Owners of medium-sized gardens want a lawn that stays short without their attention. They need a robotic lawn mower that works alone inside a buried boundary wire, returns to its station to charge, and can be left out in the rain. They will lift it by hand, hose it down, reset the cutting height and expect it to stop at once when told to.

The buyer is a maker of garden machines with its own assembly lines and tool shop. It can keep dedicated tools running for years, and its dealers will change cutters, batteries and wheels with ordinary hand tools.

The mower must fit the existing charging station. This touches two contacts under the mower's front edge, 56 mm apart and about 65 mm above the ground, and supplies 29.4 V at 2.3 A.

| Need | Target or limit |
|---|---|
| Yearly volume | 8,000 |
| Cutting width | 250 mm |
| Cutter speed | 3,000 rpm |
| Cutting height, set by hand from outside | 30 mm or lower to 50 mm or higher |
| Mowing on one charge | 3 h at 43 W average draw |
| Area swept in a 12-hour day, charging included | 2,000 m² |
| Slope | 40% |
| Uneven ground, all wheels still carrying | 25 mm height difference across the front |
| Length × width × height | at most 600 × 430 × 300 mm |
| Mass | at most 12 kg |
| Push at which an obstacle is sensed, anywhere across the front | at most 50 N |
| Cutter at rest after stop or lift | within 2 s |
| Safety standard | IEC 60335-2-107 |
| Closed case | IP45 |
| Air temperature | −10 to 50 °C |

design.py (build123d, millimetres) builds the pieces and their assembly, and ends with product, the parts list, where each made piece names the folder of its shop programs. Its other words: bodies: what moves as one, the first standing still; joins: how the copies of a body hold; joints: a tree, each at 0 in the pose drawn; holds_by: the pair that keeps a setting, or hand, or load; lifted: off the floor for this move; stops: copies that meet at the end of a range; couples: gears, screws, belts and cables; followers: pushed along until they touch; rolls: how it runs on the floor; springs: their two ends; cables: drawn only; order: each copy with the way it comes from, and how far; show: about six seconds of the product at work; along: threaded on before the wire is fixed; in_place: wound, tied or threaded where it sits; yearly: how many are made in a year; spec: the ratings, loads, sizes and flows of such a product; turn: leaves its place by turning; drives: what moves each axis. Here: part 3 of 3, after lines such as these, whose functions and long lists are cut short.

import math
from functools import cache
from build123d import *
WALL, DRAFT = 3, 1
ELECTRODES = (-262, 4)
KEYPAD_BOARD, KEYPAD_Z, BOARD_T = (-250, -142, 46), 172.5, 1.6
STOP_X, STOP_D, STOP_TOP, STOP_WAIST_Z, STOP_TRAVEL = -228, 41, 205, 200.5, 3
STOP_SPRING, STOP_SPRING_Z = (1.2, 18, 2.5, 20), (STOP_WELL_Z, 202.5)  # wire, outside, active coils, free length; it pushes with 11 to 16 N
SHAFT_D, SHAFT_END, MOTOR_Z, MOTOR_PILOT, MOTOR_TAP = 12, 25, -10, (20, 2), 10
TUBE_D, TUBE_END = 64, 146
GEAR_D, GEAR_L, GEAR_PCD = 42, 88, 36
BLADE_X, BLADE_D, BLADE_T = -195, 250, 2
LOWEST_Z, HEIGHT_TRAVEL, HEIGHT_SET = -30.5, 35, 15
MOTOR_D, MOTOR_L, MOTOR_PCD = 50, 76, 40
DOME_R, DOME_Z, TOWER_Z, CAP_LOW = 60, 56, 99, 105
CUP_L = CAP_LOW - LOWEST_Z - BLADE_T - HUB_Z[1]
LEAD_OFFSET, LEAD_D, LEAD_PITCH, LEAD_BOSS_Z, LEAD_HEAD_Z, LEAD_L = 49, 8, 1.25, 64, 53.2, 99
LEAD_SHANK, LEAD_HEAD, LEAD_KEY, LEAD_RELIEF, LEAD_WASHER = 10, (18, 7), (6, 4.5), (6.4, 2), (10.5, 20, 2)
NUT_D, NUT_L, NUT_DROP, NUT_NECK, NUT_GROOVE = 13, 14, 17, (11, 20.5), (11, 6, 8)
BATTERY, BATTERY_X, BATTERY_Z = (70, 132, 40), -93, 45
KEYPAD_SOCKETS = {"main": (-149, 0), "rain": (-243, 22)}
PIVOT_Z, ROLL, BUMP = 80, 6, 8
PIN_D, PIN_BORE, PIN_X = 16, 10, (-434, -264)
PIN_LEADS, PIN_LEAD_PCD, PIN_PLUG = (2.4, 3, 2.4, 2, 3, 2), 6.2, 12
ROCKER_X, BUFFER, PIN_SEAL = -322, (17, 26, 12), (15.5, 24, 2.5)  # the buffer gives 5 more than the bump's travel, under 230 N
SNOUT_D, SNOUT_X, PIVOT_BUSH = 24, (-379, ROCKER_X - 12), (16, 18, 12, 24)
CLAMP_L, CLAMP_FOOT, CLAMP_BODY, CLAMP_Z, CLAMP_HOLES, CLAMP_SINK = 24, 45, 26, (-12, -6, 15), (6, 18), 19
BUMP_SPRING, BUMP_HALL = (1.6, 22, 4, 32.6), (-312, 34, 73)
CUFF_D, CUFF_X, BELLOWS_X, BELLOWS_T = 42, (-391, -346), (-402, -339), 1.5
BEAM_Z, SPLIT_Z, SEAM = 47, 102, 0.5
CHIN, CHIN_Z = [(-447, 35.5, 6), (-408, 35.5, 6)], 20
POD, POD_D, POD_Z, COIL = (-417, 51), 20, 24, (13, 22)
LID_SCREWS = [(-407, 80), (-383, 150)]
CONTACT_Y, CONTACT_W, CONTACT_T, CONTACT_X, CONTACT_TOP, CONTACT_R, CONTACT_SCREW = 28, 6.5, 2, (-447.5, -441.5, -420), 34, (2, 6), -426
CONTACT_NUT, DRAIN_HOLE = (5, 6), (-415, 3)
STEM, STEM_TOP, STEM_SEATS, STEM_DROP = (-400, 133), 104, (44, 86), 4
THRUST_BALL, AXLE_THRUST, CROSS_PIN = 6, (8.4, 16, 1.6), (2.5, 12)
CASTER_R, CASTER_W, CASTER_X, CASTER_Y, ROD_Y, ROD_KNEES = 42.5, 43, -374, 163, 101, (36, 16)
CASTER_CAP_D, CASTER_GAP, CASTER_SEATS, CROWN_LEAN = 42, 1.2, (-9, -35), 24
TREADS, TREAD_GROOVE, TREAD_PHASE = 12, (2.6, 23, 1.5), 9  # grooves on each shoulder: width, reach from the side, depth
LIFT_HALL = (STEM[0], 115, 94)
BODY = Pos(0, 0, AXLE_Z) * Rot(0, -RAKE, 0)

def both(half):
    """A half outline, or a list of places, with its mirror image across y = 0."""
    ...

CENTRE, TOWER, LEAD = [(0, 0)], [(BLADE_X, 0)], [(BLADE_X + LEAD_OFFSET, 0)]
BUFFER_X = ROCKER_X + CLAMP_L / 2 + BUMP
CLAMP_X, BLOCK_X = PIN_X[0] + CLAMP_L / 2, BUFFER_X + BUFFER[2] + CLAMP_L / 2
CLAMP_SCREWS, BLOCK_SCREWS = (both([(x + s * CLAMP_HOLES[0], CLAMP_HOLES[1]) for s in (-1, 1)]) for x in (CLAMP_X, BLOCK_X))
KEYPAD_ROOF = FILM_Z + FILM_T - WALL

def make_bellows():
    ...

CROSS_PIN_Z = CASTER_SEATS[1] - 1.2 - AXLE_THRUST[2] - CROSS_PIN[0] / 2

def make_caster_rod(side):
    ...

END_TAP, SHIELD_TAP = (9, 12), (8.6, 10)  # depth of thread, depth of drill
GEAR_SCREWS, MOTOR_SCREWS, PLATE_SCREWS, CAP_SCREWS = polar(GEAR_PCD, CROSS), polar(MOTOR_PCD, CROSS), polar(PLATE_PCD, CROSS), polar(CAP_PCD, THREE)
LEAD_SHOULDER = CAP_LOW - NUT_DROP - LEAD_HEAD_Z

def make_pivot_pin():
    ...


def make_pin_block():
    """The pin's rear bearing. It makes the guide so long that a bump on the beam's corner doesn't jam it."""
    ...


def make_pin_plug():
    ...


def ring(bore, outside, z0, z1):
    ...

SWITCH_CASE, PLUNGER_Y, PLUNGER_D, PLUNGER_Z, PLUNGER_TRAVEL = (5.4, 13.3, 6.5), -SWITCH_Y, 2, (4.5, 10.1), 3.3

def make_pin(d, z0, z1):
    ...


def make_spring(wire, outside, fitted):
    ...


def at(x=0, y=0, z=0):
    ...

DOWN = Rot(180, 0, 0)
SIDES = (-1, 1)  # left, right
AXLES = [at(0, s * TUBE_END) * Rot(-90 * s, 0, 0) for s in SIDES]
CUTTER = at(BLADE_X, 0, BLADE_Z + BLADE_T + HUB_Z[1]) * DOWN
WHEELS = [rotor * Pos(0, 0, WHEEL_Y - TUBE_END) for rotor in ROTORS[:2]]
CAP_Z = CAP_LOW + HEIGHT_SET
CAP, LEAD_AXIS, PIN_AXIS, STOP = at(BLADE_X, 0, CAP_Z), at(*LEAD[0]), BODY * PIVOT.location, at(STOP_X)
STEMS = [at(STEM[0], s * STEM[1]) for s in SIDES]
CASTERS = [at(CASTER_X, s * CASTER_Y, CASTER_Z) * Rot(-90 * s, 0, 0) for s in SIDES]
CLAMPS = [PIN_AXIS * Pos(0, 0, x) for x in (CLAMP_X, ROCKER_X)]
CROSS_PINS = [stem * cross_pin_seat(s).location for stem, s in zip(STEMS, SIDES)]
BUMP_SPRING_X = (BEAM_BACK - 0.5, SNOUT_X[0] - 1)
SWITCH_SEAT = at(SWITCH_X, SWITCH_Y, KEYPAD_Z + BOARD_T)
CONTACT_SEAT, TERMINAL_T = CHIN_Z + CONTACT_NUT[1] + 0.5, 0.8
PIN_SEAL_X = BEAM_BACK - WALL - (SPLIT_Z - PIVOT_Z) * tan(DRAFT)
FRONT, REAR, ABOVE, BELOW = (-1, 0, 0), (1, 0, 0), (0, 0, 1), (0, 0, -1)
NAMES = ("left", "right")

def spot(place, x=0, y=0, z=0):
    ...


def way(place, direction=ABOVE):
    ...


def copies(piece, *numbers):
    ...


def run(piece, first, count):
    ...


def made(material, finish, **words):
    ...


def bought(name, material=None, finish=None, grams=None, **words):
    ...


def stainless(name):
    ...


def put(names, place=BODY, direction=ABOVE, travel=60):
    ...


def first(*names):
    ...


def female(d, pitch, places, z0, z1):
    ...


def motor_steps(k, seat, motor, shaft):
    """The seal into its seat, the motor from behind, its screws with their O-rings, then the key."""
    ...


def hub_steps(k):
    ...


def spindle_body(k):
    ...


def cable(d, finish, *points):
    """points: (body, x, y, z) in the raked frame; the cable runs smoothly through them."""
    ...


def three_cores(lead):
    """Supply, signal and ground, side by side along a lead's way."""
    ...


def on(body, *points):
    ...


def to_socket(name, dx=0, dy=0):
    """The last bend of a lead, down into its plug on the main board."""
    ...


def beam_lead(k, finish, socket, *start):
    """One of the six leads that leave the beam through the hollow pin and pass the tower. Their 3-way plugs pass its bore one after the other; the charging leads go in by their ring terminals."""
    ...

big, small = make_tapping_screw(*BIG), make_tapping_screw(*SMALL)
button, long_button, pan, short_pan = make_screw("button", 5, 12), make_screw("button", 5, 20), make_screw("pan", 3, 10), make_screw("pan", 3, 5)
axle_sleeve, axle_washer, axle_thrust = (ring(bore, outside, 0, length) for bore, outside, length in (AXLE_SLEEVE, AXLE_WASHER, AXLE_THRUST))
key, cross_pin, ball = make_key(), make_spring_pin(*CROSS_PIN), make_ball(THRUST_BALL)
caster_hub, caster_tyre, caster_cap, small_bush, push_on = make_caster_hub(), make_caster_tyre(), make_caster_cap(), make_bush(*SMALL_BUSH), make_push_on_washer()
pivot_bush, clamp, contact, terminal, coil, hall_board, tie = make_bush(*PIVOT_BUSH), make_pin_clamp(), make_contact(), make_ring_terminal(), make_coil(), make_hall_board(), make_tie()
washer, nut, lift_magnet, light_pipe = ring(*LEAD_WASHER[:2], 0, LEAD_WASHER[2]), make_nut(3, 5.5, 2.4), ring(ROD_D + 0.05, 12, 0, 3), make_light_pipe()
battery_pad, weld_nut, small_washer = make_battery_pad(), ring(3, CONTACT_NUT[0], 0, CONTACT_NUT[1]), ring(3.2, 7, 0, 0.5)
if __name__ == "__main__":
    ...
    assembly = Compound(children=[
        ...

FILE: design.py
        *[at(x, y, SPLIT_Z - WALL) * DOWN * big for x, y in both(LID_SCREWS)],  # Lid screw
        *[at(0, s * CONTACT_Y) * contact for s in SIDES],  # Charging contact
        *[at(CONTACT_SCREW, s * CONTACT_Y, CHIN_Z) * weld_nut for s in SIDES],  # Contact nut
        *[at(CONTACT_SCREW, s * CONTACT_Y, CHIN_Z + CONTACT_NUT[1]) * small_washer for s in SIDES],  # Contact washer
        *[at(CONTACT_SCREW, s * CONTACT_Y, CONTACT_SEAT) * terminal for s in SIDES],  # Contact terminal
        *[at(CONTACT_SCREW, s * CONTACT_Y, CONTACT_SEAT + TERMINAL_T) * short_pan for s in SIDES],  # Contact screw
        *[at(POD[0], s * POD[1], POD_Z + WALL) * coil for s in SIDES],  # Boundary coil
        PIN_AXIS * Pos(0, 0, PIN_X[0]) * make_pivot_pin(),  # Pivot pin-1
        PIN_AXIS * Pos(0, 0, PIN_X[1] - PIN_PLUG - 2) * make_pin_plug(),  # Pin potting-1
        PIN_AXIS * Pos(0, 0, PIN_SEAL_X) * ring(*PIN_SEAL[:2], -PIN_SEAL[2], 0),  # Pin seal-1
        *[place * clamp for place in CLAMPS],  # Pin clamp
        PIN_AXIS * Pos(0, 0, BLOCK_X) * make_pin_block(),  # Pin bearing block-1

        *[at(x, y, PIVOT_Z + CLAMP_Z[1]) * big for x, y in CLAMP_SCREWS + BLOCK_SCREWS],  # Clamp screw
        PIN_AXIS * Pos(0, 0, BUFFER_X) * ring(*BUFFER[:2], 0, BUFFER[2]),  # Bump buffer-1
        at(ROCKER_X, CLAMP_HOLES[1], PIVOT_Z + CLAMP_Z[1]) * make_pin(8, 0, 4),  # Bump magnet-1
        *[PIN_AXIS * Pos(0, 0, x) * turn * pivot_bush for x, turn in ((SNOUT_X[0], DOWN), (BLOCK_X + CLAMP_L / 2, Pos()))],  # Pivot bush
        PIN_AXIS * Pos(0, 0, BUMP_SPRING_X[0]) * make_spring(*BUMP_SPRING[:2], BUMP_SPRING_X[1] - BUMP_SPRING_X[0]),  # Bump spring-1
        PIN_AXIS * make_bellows(),  # Bellows-1
        *[PIN_AXIS * Pos(0, 0, x) * tie for x in (CUFF_X[0] - 2.3, BELLOWS_X[1] - 3)],  # Bellows tie
        STEMS[0] * make_caster_rod(-1),  # Left caster rod-1
        STEMS[1] * make_caster_rod(1),  # Right caster rod-1
        *[stem * Pos(0, 0, z) * turn * small_bush for stem in STEMS for z, turn in zip(STEM_SEATS, (DOWN, Pos()))],  # Stem bush
        *[stem * Pos(0, 0, STEM_SEATS[1] + 1 + STEM_DROP) * push_on for stem in STEMS],  # Stem clip
        *[stem * Pos(0, 0, STEM_SEATS[1] + 2.3 + STEM_DROP) * lift_magnet for stem in STEMS],  # Lift magnet
        *[stem * Pos(0, 0, STEM_TOP + THRUST_BALL / 2) * ball for stem in STEMS],  # Thrust ball
        *[caster * caster_hub for caster in CASTERS],  # Caster hub
        *[caster * Rot(0, 0, TREAD_PHASE) * caster_tyre for caster in CASTERS],  # Caster tyre
        *[caster * caster_cap for caster in CASTERS],  # Caster cap
        *[caster * Pos(0, 0, z) * turn * small_bush for caster in CASTERS for z, turn in zip(CASTER_SEATS, (Pos(), DOWN))],  # Wheel bush
        *[caster * Pos(0, 0, CASTER_SEATS[0] + 1.2) * push_on for caster in CASTERS],  # Axle clip
        *[caster * Pos(0, 0, CROSS_PIN_Z + CROSS_PIN[0] / 2) * axle_thrust for caster in CASTERS],  # Caster washer
        *[seat * cross_pin for seat in CROSS_PINS],  # Caster pin
    ])

BLACK, CHARCOAL, RUBBER, ALUMINIUM, STEEL = "#1d1f1e plastic", "#303332 plastic", "black rubber", "aluminium", "stainless steel"
GEARMOTOR = "brushless planetary gear motor 42 mm, 24 V 25 W, 56:1, 60 rpm, 2.5 N m, Hall sensor encoder, 12 mm keyed shaft in two sealed ball bearings"
BLADE_MOTOR = "brushless DC motor 50 x 76, 24 V 95 W, 3000 rpm, 0.3 N m, Hall sensors, 12 mm keyed shaft in two sealed ball bearings"
DIE_CAST = "aluminium A380"
SWITCH = "sealed long-stroke microswitch with pin plunger, 13.3 x 5.4, 2.5 mm overtravel, gold contacts, 0.1 A, PCB"
MADE = {
    "Chassis": made("PP-GF30", BLACK), "Upper shell": made("ASA", "#c9cbca plastic"), "Top cover": made("ASA", "#ececec plastic"), "Blade guard": made("PP", BLACK),
    "Saddle gasket": made("rubber EPDM", RUBBER), "Keypad film": made("PET", "#474a49 plastic"), "Stop button": made("ASA", "#d81c1c plastic"),
    "Main board": made("FR4", "green"), "Keypad board": made("FR4", "green"), "Hall board": made("FR4", "green"),
    "Battery strap": made("galvanised steel DX51D", "zinc steel"), "Battery pad": made("foam", "black foam"),
    "Axle tube": made(DIE_CAST, "#2a2c2c paint"), "Axle end plate": made(DIE_CAST, ALUMINIUM), "Hub": made(DIE_CAST, ALUMINIUM), "Motor cup": made(DIE_CAST, ALUMINIUM),
    "Wheel rim": made("PA6", BLACK), "Tyre": made("rubber EPDM", RUBBER), "Hub cap": made("PP", BLACK), "Blade shield": made("PP-GF30", BLACK),
    "Star blade": made("stainless steel 420", STEEL), "Motor cap": made("PA6-GF30", BLACK), "Height nut": made("brass C360", "brass", threads=[{"male": False, "d": LEAD_D, "pitch": LEAD_PITCH, "from": [0, 0, 0], "to": [0, 0, NUT_NECK[1]]}]),
    "Height screw": made("stainless steel 304", STEEL, threads=[{"male": True, "d": LEAD_D, "pitch": LEAD_PITCH, "from": [0, 0, LEAD_SHOULDER + LEAD_RELIEF[1]], "to": [0, 0, LEAD_L]}]),
    "Seal flange": made("acetal (POM)", BLACK), "Pin bearing block": made("aluminium 6063-T6", ALUMINIUM),
    "Beam shell": made("ASA", CHARCOAL), "Beam lid": made("ASA", CHARCOAL), "Nose pad": made("TPU", CHARCOAL), "Charging contact": made("stainless steel 304", STEEL),
    "Pivot pin": made("stainless steel 303", STEEL), "Pin clamp": made("aluminium 6063-T6", ALUMINIUM), "Bellows": made("rubber EPDM", RUBBER),
    "Left caster rod": made("stainless steel 304", STEEL), "Right caster rod": made("stainless steel 304", STEEL),
    "Caster hub": made("PA6", BLACK), "Caster tyre": made("TPU", BLACK), "Caster cap": made("PP", BLACK),
    "Stop spring": made("stainless steel 304", STEEL), "Bump spring": made("stainless steel 304", STEEL),
}
# The machine screws and set screws of the axle, the motors and the pivot go in with thread-locker.
BOUGHT = {
    **{name: stainless("TAPPING 4.2x16") for name in ("Shell screw", "Guard screw", "Strap screw", "Lid screw", "Clamp screw")},
    **{name: stainless("TAPPING 2.9x9.5") for name in ("Cover screw", "Keypad screw", "Stop screw", "Board screw", "Hall screw", "Flange screw")},
    **{name: stainless("ISO7380 M5x12") for name in ("Thread-locked end screw", "Thread-locked wheel screw", "Thread-locked blade screw")},
    "Rain electrode": stainless("ISO7045 M3x10"), "Cap screw": stainless("ISO7045 M3x8"),
    **{name: bought("ORING 3x1") for name in ("Cover screw O-ring", "Electrode O-ring")},
    **{name: stainless("ISO7380 M4x10") for name in ("Thread-locked shield screw", "Thread-locked plate screw")},
    **{name: bought("ring terminal M3, bare, for 0.5 to 1 mm2", "copper", "tin", 0.4) for name in ("Rain terminal", "Contact terminal")},
    **{name: bought("flanged plain bush 8 x 10 x 10, flange 15, plastic", "filled pa6 with solid lubricant", "dark grey plastic", 0.55) for name in ("Stem bush", "Wheel bush", "Stop bush")},
    **{name: bought("push-on spring clip for an 8 mm shaft", "stainless spring steel 301", STEEL, 0.4, flexible=True) for name in ("Stem clip", "Axle clip")},
    "Stop O-ring": bought("ORING 7.5x1.3"), "Height O-ring": bought("ORING 10x1.5"), "Shell screw O-ring": bought("ORING 5x1"), "Motor screw O-ring": bought("ORING 4x1"),
    "Axle sleeve": bought("compression limiter M5, 5.3 x 8 x 10", "stainless steel 304", STEEL, 2.2), "Axle washer": bought("large washer ISO7093 M5, 15 x 1", "stainless steel 304", STEEL, 1.2),
    "Caster pin": bought("slotted spring pin ISO 8752 2.5 x 12", "stainless spring steel 301", STEEL, 0.27, flexible=True), "Caster washer": stainless("ISO7089 M8"), "Thrust ball": bought("BALL 6", "stainless steel 420", STEEL),
    "Axle screw": stainless("ISO7380 M5x20"), "Thrust washer": stainless("ISO7089 M10"), "Contact washer": stainless("ISO7089 M3"),
    "Contact nut": bought("round weld nut M3, 5 x 6", "stainless steel 304", STEEL, 0.6, threads=[{"male": False, "d": 3, "pitch": 0.5, "from": [0, 0, 0], "to": [0, 0, CONTACT_NUT[1]]}]),
    "Contact screw": stainless("ISO7045 M3x5"), "Electrode nut": stainless("ISO4032 M3"), "Motor screw": stainless("ISO7380 M4x20"),
    "Set screw": stainless("ISO4026 M5x8"), "Thread-locked stop nut": stainless("ISO4032 M8"),
    "Wave washer": bought("wave spring washer 10 x 16 x 0.2, for 10 mm shaft, 30 N", "stainless spring steel 301", STEEL, 0.19, flexible=True),
    "Stop washer": bought("penny washer 3.2 x 16 x 1", "stainless steel 304", STEEL, 1.5),
    "Axle O-ring": bought("ORING 63x2"), "Tower O-ring": bought("ORING 59.5x2.5"), "Bump magnet": bought("MAGNET 8x4"),
    "Wheel gearmotor": bought(GEARMOTOR, "steel", "steel", 580, threads=female(4, 0.7, GEAR_SCREWS, 0, -MOTOR_TAP)),
    "Blade motor": bought(BLADE_MOTOR, "steel", "steel", 590, threads=female(4, 0.7, MOTOR_SCREWS, 0, -MOTOR_TAP)),
    **{name: bought(motor, "stainless steel 420, hardened and ground", STEEL, 36, threads=female(5, 0.8, CENTRE, SHAFT_END, SHAFT_END - END_TAP[0]))
       for name, motor in (("Gearmotor output", GEARMOTOR), ("Blade motor shaft", BLADE_MOTOR))},
    "Motor key": bought("parallel key DIN6885 A 4 x 4 x 12, stainless", "stainless steel 316", STEEL, 1.4),
    "Height circlip": bought("shaft circlip DIN 471 10 x 1, groove 9.6 x 1.1", "spring steel", "blackened spring steel", 0.43, flexible=True),
    "Shaft seal": bought("rotary shaft seal 12 x 22 x 7, type AS, nbr", "rubber", RUBBER, 4.1),
    "Pivot bush": bought("flanged plain bush 16 x 18 x 12, flange 24, plastic", "filled pa6 with solid lubricant", "dark grey plastic", 1.2),
    "Rim gasket": bought("closed-cell EPDM sponge cord 3 mm, cut to length, ends bonded", "foam", "black foam", 4),
    "Bump buffer": bought("cellular polyurethane buffer ring 17 x 26 x 12, self-adhesive", "foam", "black foam", 1.5),
    "Pin seal": bought("closed-cell EPDM sponge washer 15.5 x 24 x 2.5, self-adhesive", "foam", "black foam", 0.15),
    "Pin potting": bought("neutral-cure silicone sealant", "silicone", "grey rubber", 0.6),
    "Bellows tie": bought("cable tie 3.6 x 200", "PA6", "black plastic", 0.7, flexible=True),
    "Lift magnet": bought("neodymium ring magnet 12 x 8 x 3", "neodymium", "nickel", 1.4),
    "Boundary coil": bought("ferrite drum core inductor 150 mH, 13 x 22", "copper on ferrite", "black plastic", 10),
    "Battery": bought("lithium-ion battery pack 25.9 V 7 Ah, 181 Wh, with protection board and thermistor", "lithium-ion cells", "blue plastic", 780),
    "Stop switch": bought(SWITCH, "pbt", "black plastic", 0.65), "Stop switch plunger": bought(SWITCH, "acetal (POM)", "white plastic", 0.03),
    "Stop switch terminals": bought(SWITCH, "brass", "silver-plated", 0.04),
    "Light pipe": bought("light pipe 4 mm with a 7 mm collar", "PC", "clear", 0.33), "Vent membrane": bought("weldable vent membrane 10 mm, on polypropylene fleece", "PP", "white plastic", 0.05),
}

product = {
    "name": "Robotic lawn mower",
    "yearly": 8000,
    "pieces": {**{name: {"folder": name.lower().replace(" ", "_"), **words} for name, words in MADE.items()}, **BOUGHT},
    "bodies": {
        "chassis": ["Chassis-1"],
        **{f"{side} wheel": [*spindle_body(k), *run("Thread-locked wheel screw", 4 * k + 1, 4),
                             *(f"{piece}-{k + 1}" for piece in ("Gearmotor output", "Wheel rim", "Tyre", "Hub cap"))]
           for k, side in enumerate(NAMES)},
        "cutting unit": ["Motor cup-1", "Blade motor-1", "Motor cap-1", "Height nut-1", "Shaft seal-3", "Blade shield-1", *run("Thread-locked shield screw", 1, 4), *run("Cap screw", 1, 3),
                         *run("Motor screw", 9, 4), *run("Motor screw O-ring", 9, 4)],
        "blade": [*spindle_body(2), "Blade motor shaft-1", "Star blade-1", *run("Thread-locked blade screw", 1, 4)],
        "height screw": ["Height screw-1", "Height circlip-1", "Thread-locked stop nut-1"],
        "beam": ["Beam shell-1", "Beam lid-1", "Nose pad-1", "Pivot pin-1", "Pin potting-1", "Pin seal-1", "Bump magnet-1", *run("Lid screw", 1, 4), *run("Clamp screw", 1, 4), *run("Set screw", 1, 4), *run("Stem bush", 1, 4),
                 *run("Hall screw", 1, 4), *(c for piece in ("Charging contact", "Contact nut", "Contact washer", "Contact terminal", "Contact screw", "Boundary coil", "Pin clamp", "Hall board", "Thrust ball") for c in run(piece, 1, 2))],
        **{f"{side} caster": [f"{side.title()} caster rod-1", *(f"{piece}-{k + 1}" for piece in ("Stem clip", "Lift magnet", "Axle clip", "Caster washer", "Caster pin"))] for k, side in enumerate(NAMES)},
        **{f"{side} caster wheel": [f"Caster hub-{k + 1}", f"Caster tyre-{k + 1}", f"Caster cap-{k + 1}", *run("Wheel bush", 2 * k + 1, 2)] for k, side in enumerate(NAMES)},
        "stop button": ["Stop button-1", "Stop washer-1", "Stop screw-1"],
        "stop plunger": ["Stop switch plunger-1"],
    },
    "joins": [
        ["Keypad film-1", "Upper shell-1", "glue"], ["Vent membrane-1", "Chassis-1", "weld"], ["Stop switch terminals-1", "Keypad board-1", "solder"],
        ["Stop bush-1", "Upper shell-1", "press"], ["Pivot bush-2", "Pin bearing block-1", "press"], ["Bump buffer-1", "Pin bearing block-1", "glue"], ["Pin potting-1", "Pivot pin-1", "glue"],
        *[[pad, "Battery strap-1", "glue"] for pad in run("Battery pad", 1, 2)], *[[f"Contact nut-{n}", f"Charging contact-{n}", "weld"] for n in (1, 2)],
        *[[pipe, "Upper shell-1", "glue"] for pipe in run("Light pipe", 1, 3)], ["Pivot bush-1", "Chassis-1", "press"], ["Pin seal-1", "Beam shell-1", "glue"],
        *[[tie, "Bellows-1", "clamp"] for tie in run("Bellows tie", 1, 2)], ["Bellows-1", "Chassis-1", "clamp"],
        *[[f"Shaft seal-{n}", seat, "press"] for n, seat in enumerate(("Axle end plate-1", "Axle end plate-2", "Motor cup-1"), 1)],
        *[[f"Motor key-{n}", shaft, "press"] for n, shaft in enumerate(("Gearmotor output-1", "Gearmotor output-2", "Blade motor shaft-1"), 1)],
        *[[f"{a}-{n}", f"{b}-{n}", how] for n in (1, 2) for a, b, how in (("Tyre", "Wheel rim", "press"), ("Hub cap", "Wheel rim", "snap"),
                                                                       ("Caster tyre", "Caster hub", "overmould"), ("Caster cap", "Caster hub", "snap"))],
        ["Motor cap-1", "Height nut-1", "overmould"],
        ["Nose pad-1", "Beam shell-1", "glue"], ["Bump magnet-1", "Pin clamp-2", "glue"], *[[coil, "Beam shell-1", "glue"] for coil in run("Boundary coil", 1, 2)],
        *[[bush, "Beam shell-1", "press"] for bush in run("Stem bush", 1, 4)], *[[f"Wheel bush-{n + 1}", f"Caster hub-{n // 2 + 1}", "press"] for n in range(4)],
        *[[part, f"{side.title()} caster rod-1", how] for k, side in enumerate(NAMES)
          for part, how in ((f"Stem clip-{k + 1}", "clamp"), (f"Lift magnet-{k + 1}", "glue"), (f"Axle clip-{k + 1}", "clamp"), (f"Caster pin-{k + 1}", "press"))],
        *[[ball, "Beam lid-1", "press"] for ball in run("Thrust ball", 1, 2)],
    ],
    "joints": [
        *[{"name": f"{side} wheel", "type": "hinge", "on": "chassis", "moves": f"{side} wheel", "at": spot(AXLES[k]), "axis": [0, -1, 0]} for k, side in enumerate(NAMES)],
        {"name": "cutting height", "type": "slide", "on": "chassis", "moves": "cutting unit", "at": spot(CAP), "axis": way(BODY), "range": [-HEIGHT_SET, HEIGHT_TRAVEL - HEIGHT_SET]},
        {"name": "height screw", "type": "hinge", "on": "chassis", "moves": "height screw", "at": spot(LEAD_AXIS, z=DOME_Z), "axis": way(BODY, BELOW),
         "range": [-HEIGHT_SET * 360 / LEAD_PITCH, (HEIGHT_TRAVEL - HEIGHT_SET) * 360 / LEAD_PITCH], "holds_by": ["Wave washer-1", "Height screw-1"]},
        {"name": "blade", "type": "hinge", "on": "cutting unit", "moves": "blade", "at": spot(CUTTER), "axis": way(BODY)},
        # The beam rolls on uneven lawn with all wheels down; on a flat floor it can roll only with the mower lifted
        {"name": "beam", "type": "turn-slide", "on": "chassis", "moves": "beam", "at": spot(PIN_AXIS, z=SNOUT_X[0]), "axis": way(BODY, REAR), "range": {"slide": [0, BUMP], "turn": [-ROLL, ROLL]},
         "lifted": True},
        *[{"name": f"{side} caster", "type": "turn-slide", "on": "beam", "moves": f"{side} caster", "at": spot(STEMS[k], z=STEM_SEATS[0]), "axis": way(BODY, BELOW),
           "range": {"slide": [0, STEM_DROP]}, "holds_by": "load", "lifted": True} for k, side in enumerate(NAMES)],
        *[{"name": f"{side} caster wheel", "type": "hinge", "on": f"{side} caster", "moves": f"{side} caster wheel", "at": spot(CASTERS[k], z=-CASTER_W / 2), "axis": [0, -1, 0]} for k, side in enumerate(NAMES)],
        {"name": "stop button", "type": "slide", "on": "chassis", "moves": "stop button", "at": spot(STOP, z=STOP_TOP), "axis": way(BODY, BELOW), "range": [0, STOP_TRAVEL]},
        {"name": "stop plunger", "type": "slide", "on": "chassis", "moves": "stop plunger", "at": spot(SWITCH_SEAT, 0, PLUNGER_Y, SWITCH_CASE[2]), "axis": way(BODY, BELOW), "range": [0, PLUNGER_TRAVEL]},
    ],
    "stops": [
        {"joint": "cutting height", "at": -HEIGHT_SET, "between": ["Height nut-1", "Height screw-1"]},
        {"joint": "cutting height", "at": HEIGHT_TRAVEL - HEIGHT_SET, "between": ["Height nut-1", "Thread-locked stop nut-1"]},
        {"joint": "beam.slide", "at": 0, "between": ["Pin clamp-2", "Chassis-1"]}, {"joint": "beam.slide", "at": BUMP, "between": ["Pin clamp-2", "Bump buffer-1"]},
        *[{"joint": "beam.turn", "at": s * ROLL, "between": ["Pin clamp-2", "Chassis-1"]} for s in SIDES],
        *[{"joint": f"{side} caster.slide", "at": drop, "between": pair} for k, side in enumerate(NAMES)
          for drop, pair in ((0, [f"{side.title()} caster rod-1", f"Thrust ball-{k + 1}"]), (STEM_DROP, [f"Stem clip-{k + 1}", f"Stem bush-{2 * k + 2}"]))],
        {"joint": "stop button", "at": 0, "between": ["Stop washer-1", "Upper shell-1"]}, {"joint": "stop button", "at": STOP_TRAVEL, "between": ["Stop button-1", "Stop bush-1"]},
    ],
    "couples": [{"follows": "cutting height", "drive": "height screw", "ratio": LEAD_PITCH / 360, "between": ["Height nut-1", "Height screw-1"]}],
    "followers": [{"joint": "stop plunger", "between": ["Stop switch plunger-1", "Stop washer-1"], "toward": -1}],
    "springs": [
        {"copy": "Bump spring-1", "from": ["beam", spot(PIN_AXIS, z=BUMP_SPRING_X[0])], "to": ["chassis", spot(PIN_AXIS, z=BUMP_SPRING_X[1])]},
        # The bellows is a boot that shortens and twists with the beam, and gives no force that counts
        {"copy": "Bellows-1", "from": ["beam", spot(PIN_AXIS, z=BELLOWS_X[0])], "to": ["chassis", spot(PIN_AXIS, z=BELLOWS_X[1])]},
        {"copy": "Stop spring-1", "from": ["chassis", spot(STOP, z=STOP_SPRING_Z[0])], "to": ["stop button", spot(STOP, z=STOP_SPRING_Z[1])]},
    ],
    "drives": [
        *[{"joint": f"{side} wheel", "by": [f"Wheel gearmotor-{k + 1}", f"Gearmotor output-{k + 1}"], "rated": 2.5, "peak": 5, "speed": 360} for k, side in enumerate(NAMES)],
        {"joint": "blade", "by": ["Blade motor-1", "Blade motor shaft-1"], "rated": 0.3, "peak": 0.7, "speed": 18000},
    ],
    "rolls": {"along": [-1, 0, 0], "wheels": [[f"{side} {wheel}", f"{tyre}-{k + 1}"] for wheel, tyre in (("wheel", "Tyre"), ("caster wheel", "Caster tyre")) for k, side in enumerate(NAMES)]},
    # Supply: battery, 25.9 V (29.4 V full), through a 15 A fuse and the main switch, a MOSFET; 5 V 1 A from a step-down converter; 3.3 V 0.3 A from a regulator behind it.
    # On and off: the ON/OFF key closes the main switch through "keypad", and the keypad board holds it until the controller lets go. Off, or with the top unplugged, nothing draws on the pack.
    # Charging: 29.4 V 2.3 A from the two contacts, through the pin to "charge", then a fuse, a diode and the charge switch. The charger feeds the converter too, so that an empty pack recovers.
    # The controller closes the charge switch only while the pack's thermistor, on "thermistor", reads 0 to 45 C.
    # Blade motor: three MOSFET half bridges with shunts, 4.3 A, 10 A peak; phases to "blade", Hall sensors to "blade hall".
    # Wheel motors: one DRV8313 each, 1.2 A, with a shunt that the controller reads and a comparator that chops at 2.4 A; phases and Hall sensors to "left wheel" and "right wheel".
    # The controller brakes and holds the wheels by pulsing their low sides, within those 2.4 A.
    # Boundary coils: amplifiers behind "left coil" and "right coil". Linear Hall sensors, read by the controller: "left lift", "right lift" and "bump".
    # Tilt: an accelerometer on the main board, read by the controller, which shorts the blade motor's windings beyond 25 degrees in any direction.
    # Keys, lamps and rain electrodes: keypad board, then "keypad". The stop switch clears the RUN latch there, and only the START key sets it.
    # Without RUN no bridge can drive, and gates short the blade motor's windings with no help from the controller, as they do when it resets: the blade stands in about 1.2 s.
    "cables": [
        cable(5, "red plastic", *on("chassis", (-70, -50, BATTERY_Z + BATTERY[2]), (-70, -50, 96), (-63, -55, 124), (-35, -68, 138)), *to_socket("battery", -14, 5)),
        cable(2.4, "white plastic", *on("chassis", (-78, -52, BATTERY_Z + BATTERY[2]), (-78, -52, 96), (-72, -60, 122), (-45, -76, 134)), *to_socket("thermistor", -14, 5)),
        *[cable(4, RUBBER, *on("chassis", (0, s * (TUBE_END + MOTOR_Z - GEAR_L), -12), (0, s * 22, -11), (0, s * 5, 2), (0, s * 2.1, 18), (0, s * 2.1, 30), (0, s * 2.1, 58), (0, s * 2.5, 100), (3, s * 9, 126)),
                *to_socket(f"{side} wheel", -10, -s * 15)) for s, side in zip(SIDES, NAMES)],
        *[cable(d, finish, *on("cutting unit", (BLADE_X, y * 1.5, CAP_Z - CUP_L - MOTOR_Z + MOTOR_L), (BLADE_X, y, CAP_Z - 8), (BLADE_X, y, CAP_Z + 6), (BLADE_X + 14, y * 5, CAP_Z + 21)),
                *on("chassis", (-140, y * 13, 160)), *to_socket(socket, -18)) for d, y, finish, socket in ((4, -2, RUBBER, "blade"), (3, 2, "grey plastic", "blade hall"))],
        *[beam_lead(k, finish, "charge", (CONTACT_SCREW + 9, s * CONTACT_Y, CONTACT_SEAT + 2), (CONTACT_SCREW + 10, s * 28, 44), (CONTACT_SCREW, s * 28, 66), (-437, s * 24, 78))
          for k, s, finish in ((3, -1, "red plastic"), (5, 1, "black plastic"))],
        *[beam_lead(k, "grey plastic", f"{side} coil", (POD[0], s * POD[1], POD_Z + WALL + COIL[1]), (POD[0], s * 50, 62), (-424, s * 38, 84), (-437, s * 24, 85)) for k, s, side in ((2, -1, "left"), (0, 1, "right"))],
        *[core for k, s, side in ((4, -1, "left"), (1, 1, "right")) for core in three_cores(beam_lead(
            k, RUBBER, f"{side} lift", (LIFT_HALL[0], s * (LIFT_HALL[1] - 3), LIFT_HALL[2] + BOARD_T), (LIFT_HALL[0], s * 110, 107), (-394, s * 84, 109), (-412, s * 45, 100), (-436, s * 23, 92)))],
        *three_cores(cable(3, RUBBER, *on("chassis", (BUMP_HALL[0], BUMP_HALL[1] + 3, BUMP_HALL[2] + BOARD_T), (BUMP_HALL[0], 38, 95), (-280, 42, 112), (-235, 42, 116), (-150, 40, 126)),
                           *to_socket("bump", -18))),
        cable(4, "grey plastic", *on("chassis", (*KEYPAD_SOCKETS["main"], KEYPAD_Z - 6), (-146, 8, 158), (-125, 27, 148), (-70, 70, 155)), *to_socket("keypad", -18, -6)),
        *[cable(1.4, "white plastic", *on("chassis", (ELECTRODES[0], s * (ELECTRODES[1] + 10), KEYPAD_ROOF - 1.6), (ELECTRODES[0], s * 22, 187), (-262, 10 + s * 10, 168), (-251, 22 + s, 159),
                                         (KEYPAD_SOCKETS["rain"][0], KEYPAD_SOCKETS["rain"][1] + s, KEYPAD_Z - 6))) for s in SIDES],
    ],
    "order": [
        first("Chassis-1"), put("Vent membrane-1"), put("Pivot bush-1", direction=FRONT, travel=20),
        # axle
        {"group": "axle", "steps": [first("Axle tube-1"), *(step for k in (0, 1) for step in (
            {"group": f"drive {k + 1}", "steps": motor_steps(k, f"Axle end plate-{k + 1}", f"Wheel gearmotor-{k + 1}", f"Gearmotor output-{k + 1}")},
            put(f"Axle O-ring-{k + 1}", AXLES[k], travel=10), put(f"@drive {k + 1}", AXLES[k], travel=110), put(run("Thread-locked plate screw", 4 * k + 1, 4), AXLES[k], travel=20), *hub_steps(k)))]},
        put("Saddle gasket-1", direction=BELOW), put("@axle", direction=BELOW), *(put(run(piece, 1, 4), travel=110) for piece in ("Axle sleeve", "Axle washer", "Axle screw")),
        # cutting unit
        {"group": "cutting unit", "steps": [
            *motor_steps(2, "Motor cup-1", "Blade motor-1", "Blade motor shaft-1"),
            {"group": "motor cap", "steps": [first("Height nut-1"), put("Motor cap-1", travel=25)]}, put("@motor cap", travel=25), put(run("Cap screw", 1, 3), travel=15)]},
        put("Height O-ring-1", direction=BELOW), put("Thrust washer-1", direction=BELOW), put("Wave washer-1", direction=BELOW), put("Height screw-1", direction=BELOW, travel=130),
        # the cutting unit is drawn down its tower by turning the height screw
        put("Thrust washer-2", travel=90), put("Height circlip-1", travel=90), put("@cutting unit", travel=150), put("Thread-locked stop nut-1", travel=25),
        put("Tower O-ring-1", direction=BELOW, travel=75), put("Seal flange-1", direction=BELOW, travel=75), put(run("Flange screw", 1, 3), direction=BELOW),
        # front beam
        {"group": "beam", "steps": [
            first("Beam shell-1"), put("Nose pad-1", direction=FRONT, travel=15), put(copies("Stem bush", 1, 3), direction=BELOW, travel=15), put(copies("Stem bush", 2, 4), travel=35),
            *(step for n in (1, 2) for step in ({"group": f"contact {n}", "steps": [first(f"Charging contact-{n}"), put(f"Contact nut-{n}", travel=20)]}, put(f"@contact {n}", direction=BELOW, travel=20))),
            put(run("Contact washer", 1, 2), travel=90), put(run("Contact terminal", 1, 2), travel=90), put(run("Contact screw", 1, 2), travel=90), put(run("Boundary coil", 1, 2), travel=90),
            put(run("Hall board", 1, 2), travel=20), put(run("Hall screw", 1, 4), travel=25), put("Pin seal-1", direction=FRONT, travel=10), put("Pin clamp-1", travel=45), put(run("Clamp screw", 1, 4), travel=50),
            put("Pivot pin-1", direction=REAR), put(run("Set screw", 1, 2), travel=25), {"put": ["Pin potting-1"], "in_place": "poured"},
            put(["Left caster rod-1", "Right caster rod-1"], direction=BELOW, travel=70), put(run("Stem clip", 1, 2), travel=20), put(run("Lift magnet", 1, 2), travel=20),
            {"group": "lid", "steps": [first("Beam lid-1"), put(run("Thrust ball", 1, 2), direction=BELOW, travel=12)]}, put("@lid", travel=20), put(run("Lid screw", 1, 4), direction=BELOW, travel=75),
            *(step for k, caster in enumerate(CASTERS) for step in (
                {"group": f"caster wheel {k + 1}", "steps": [first(f"Caster hub-{k + 1}"), put(f"Caster tyre-{k + 1}", caster, travel=50), put(f"Wheel bush-{2 * k + 1}", caster, travel=25),
                                                             put(f"Wheel bush-{2 * k + 2}", caster, BELOW, 25)]},
                put(f"Caster pin-{k + 1}", CROSS_PINS[k], BELOW, 15), put(f"Caster washer-{k + 1}", caster, travel=45), put(f"@caster wheel {k + 1}", caster, travel=50),
                put(f"Axle clip-{k + 1}", caster, travel=15), put(f"Caster cap-{k + 1}", caster, travel=15))),
            put("Bump spring-1", direction=REAR, travel=150)]},
        {"group": "rear bearing", "steps": [first("Pin bearing block-1"), put("Pivot bush-2", direction=REAR, travel=15), put("Bump buffer-1", direction=FRONT, travel=10)]},
        put("@rear bearing", travel=75), put(run("Clamp screw", 5, 4), travel=75), put("Bellows-1", direction=FRONT), put("Pin clamp-2", travel=75), put("@beam", direction=FRONT, travel=150), {"put": run("Bellows tie", 1, 2), "in_place": "tied"},
        put(run("Set screw", 3, 2), travel=55), put("Bump magnet-1", travel=65),
        put("Hall board-3", travel=65), put(run("Hall screw", 5, 2), travel=75),
        # main board and battery
        put("Main board-1"), put(run("Board screw", 1, 6)), put("Battery-1", travel=100),
        {"group": "strap", "steps": [first("Battery strap-1"), put(run("Battery pad", 1, 2), direction=BELOW, travel=10)]}, put("@strap"), put(run("Strap screw", 1, 2), travel=70),
        # top
        {"group": "top", "steps": [
            first("Upper shell-1"), put(run("Cover screw O-ring", 1, 12), travel=25), put("Top cover-1"), put(run("Cover screw", 1, 12), direction=BELOW, travel=70), put(run("Light pipe", 1, 3), travel=25), put("Keypad film-1", travel=10),
            put(run("Electrode O-ring", 1, 2), travel=10), put(run("Rain electrode", 1, 2), travel=15), put(run("Rain terminal", 1, 2), direction=BELOW, travel=85), put(run("Electrode nut", 1, 2), direction=BELOW, travel=85),
            put("Stop O-ring-1", travel=15), put("Stop bush-1", travel=15), put("Stop spring-1", travel=15), put("Stop button-1", travel=25),
            put("Stop washer-1", direction=BELOW, travel=75), put("Stop screw-1", direction=BELOW, travel=85),
            {"group": "keypad board", "steps": [first("Keypad board-1"), put(["Stop switch-1", "Stop switch plunger-1", "Stop switch terminals-1"], travel=10)]},
            put("@keypad board", direction=BELOW, travel=75), put(run("Keypad screw", 1, 6), direction=BELOW, travel=75), put("Rim gasket-1", direction=BELOW, travel=25)]},
        # guard, blade and wheels
        put("Blade guard-1", direction=BELOW, travel=90), put(run("Guard screw", 1, 6), direction=BELOW, travel=90),
        put("Blade shield-1", direction=BELOW), put(run("Thread-locked shield screw", 1, 4), direction=BELOW, travel=40), *hub_steps(2),
        put("Star blade-1", direction=BELOW, travel=30), put(run("Thread-locked blade screw", 1, 4), direction=BELOW, travel=35),
        *(step for k, wheel in enumerate(WHEELS) for step in (
            {"group": f"wheel {k + 1}", "steps": [first(f"Wheel rim-{k + 1}"), put(f"Tyre-{k + 1}", wheel, travel=105)]},
            put(f"@wheel {k + 1}", wheel, travel=105), put(run("Thread-locked wheel screw", 4 * k + 1, 4), wheel, travel=25), put(f"Hub cap-{k + 1}", wheel, travel=15))),
        # the top goes on last and comes off first
        put(run("Shell screw O-ring", 1, 8), travel=25), put("@top"), put(run("Shell screw", 1, 8), direction=BELOW, travel=110),
    ],
    "show": [
        {"move": {"height screw": -10 * 360 / LEAD_PITCH}, "seconds": 0.8},
        {"move": {"roll": 400, "blade": 2160}, "seconds": 1.8, "steady": True},
        {"move": {"roll": 400 + BUMP, "blade": 2520, "beam.slide": BUMP}, "seconds": 0.3},
        {"move": {"roll": 300, "blade": 3600, "beam.slide": 0, "left caster.turn": 35, "right caster.turn": 35}, "seconds": 1.1},
        {"move": {"roll": 560, "blade": 5400, "left caster.turn": 0, "right caster.turn": 0}, "seconds": 1.6},
        {"move": {"stop button": STOP_TRAVEL, "blade": 5580}, "seconds": 0.4},
    ],
    "spec": {"size": [534, 386, 263], "grams": 10000, "volts": 25.9, "watts": 43, "run_hours": 3, "ip": 45, "use": "outdoor, wet", "celsius": [-10, 50], "rpm": 3000},
}
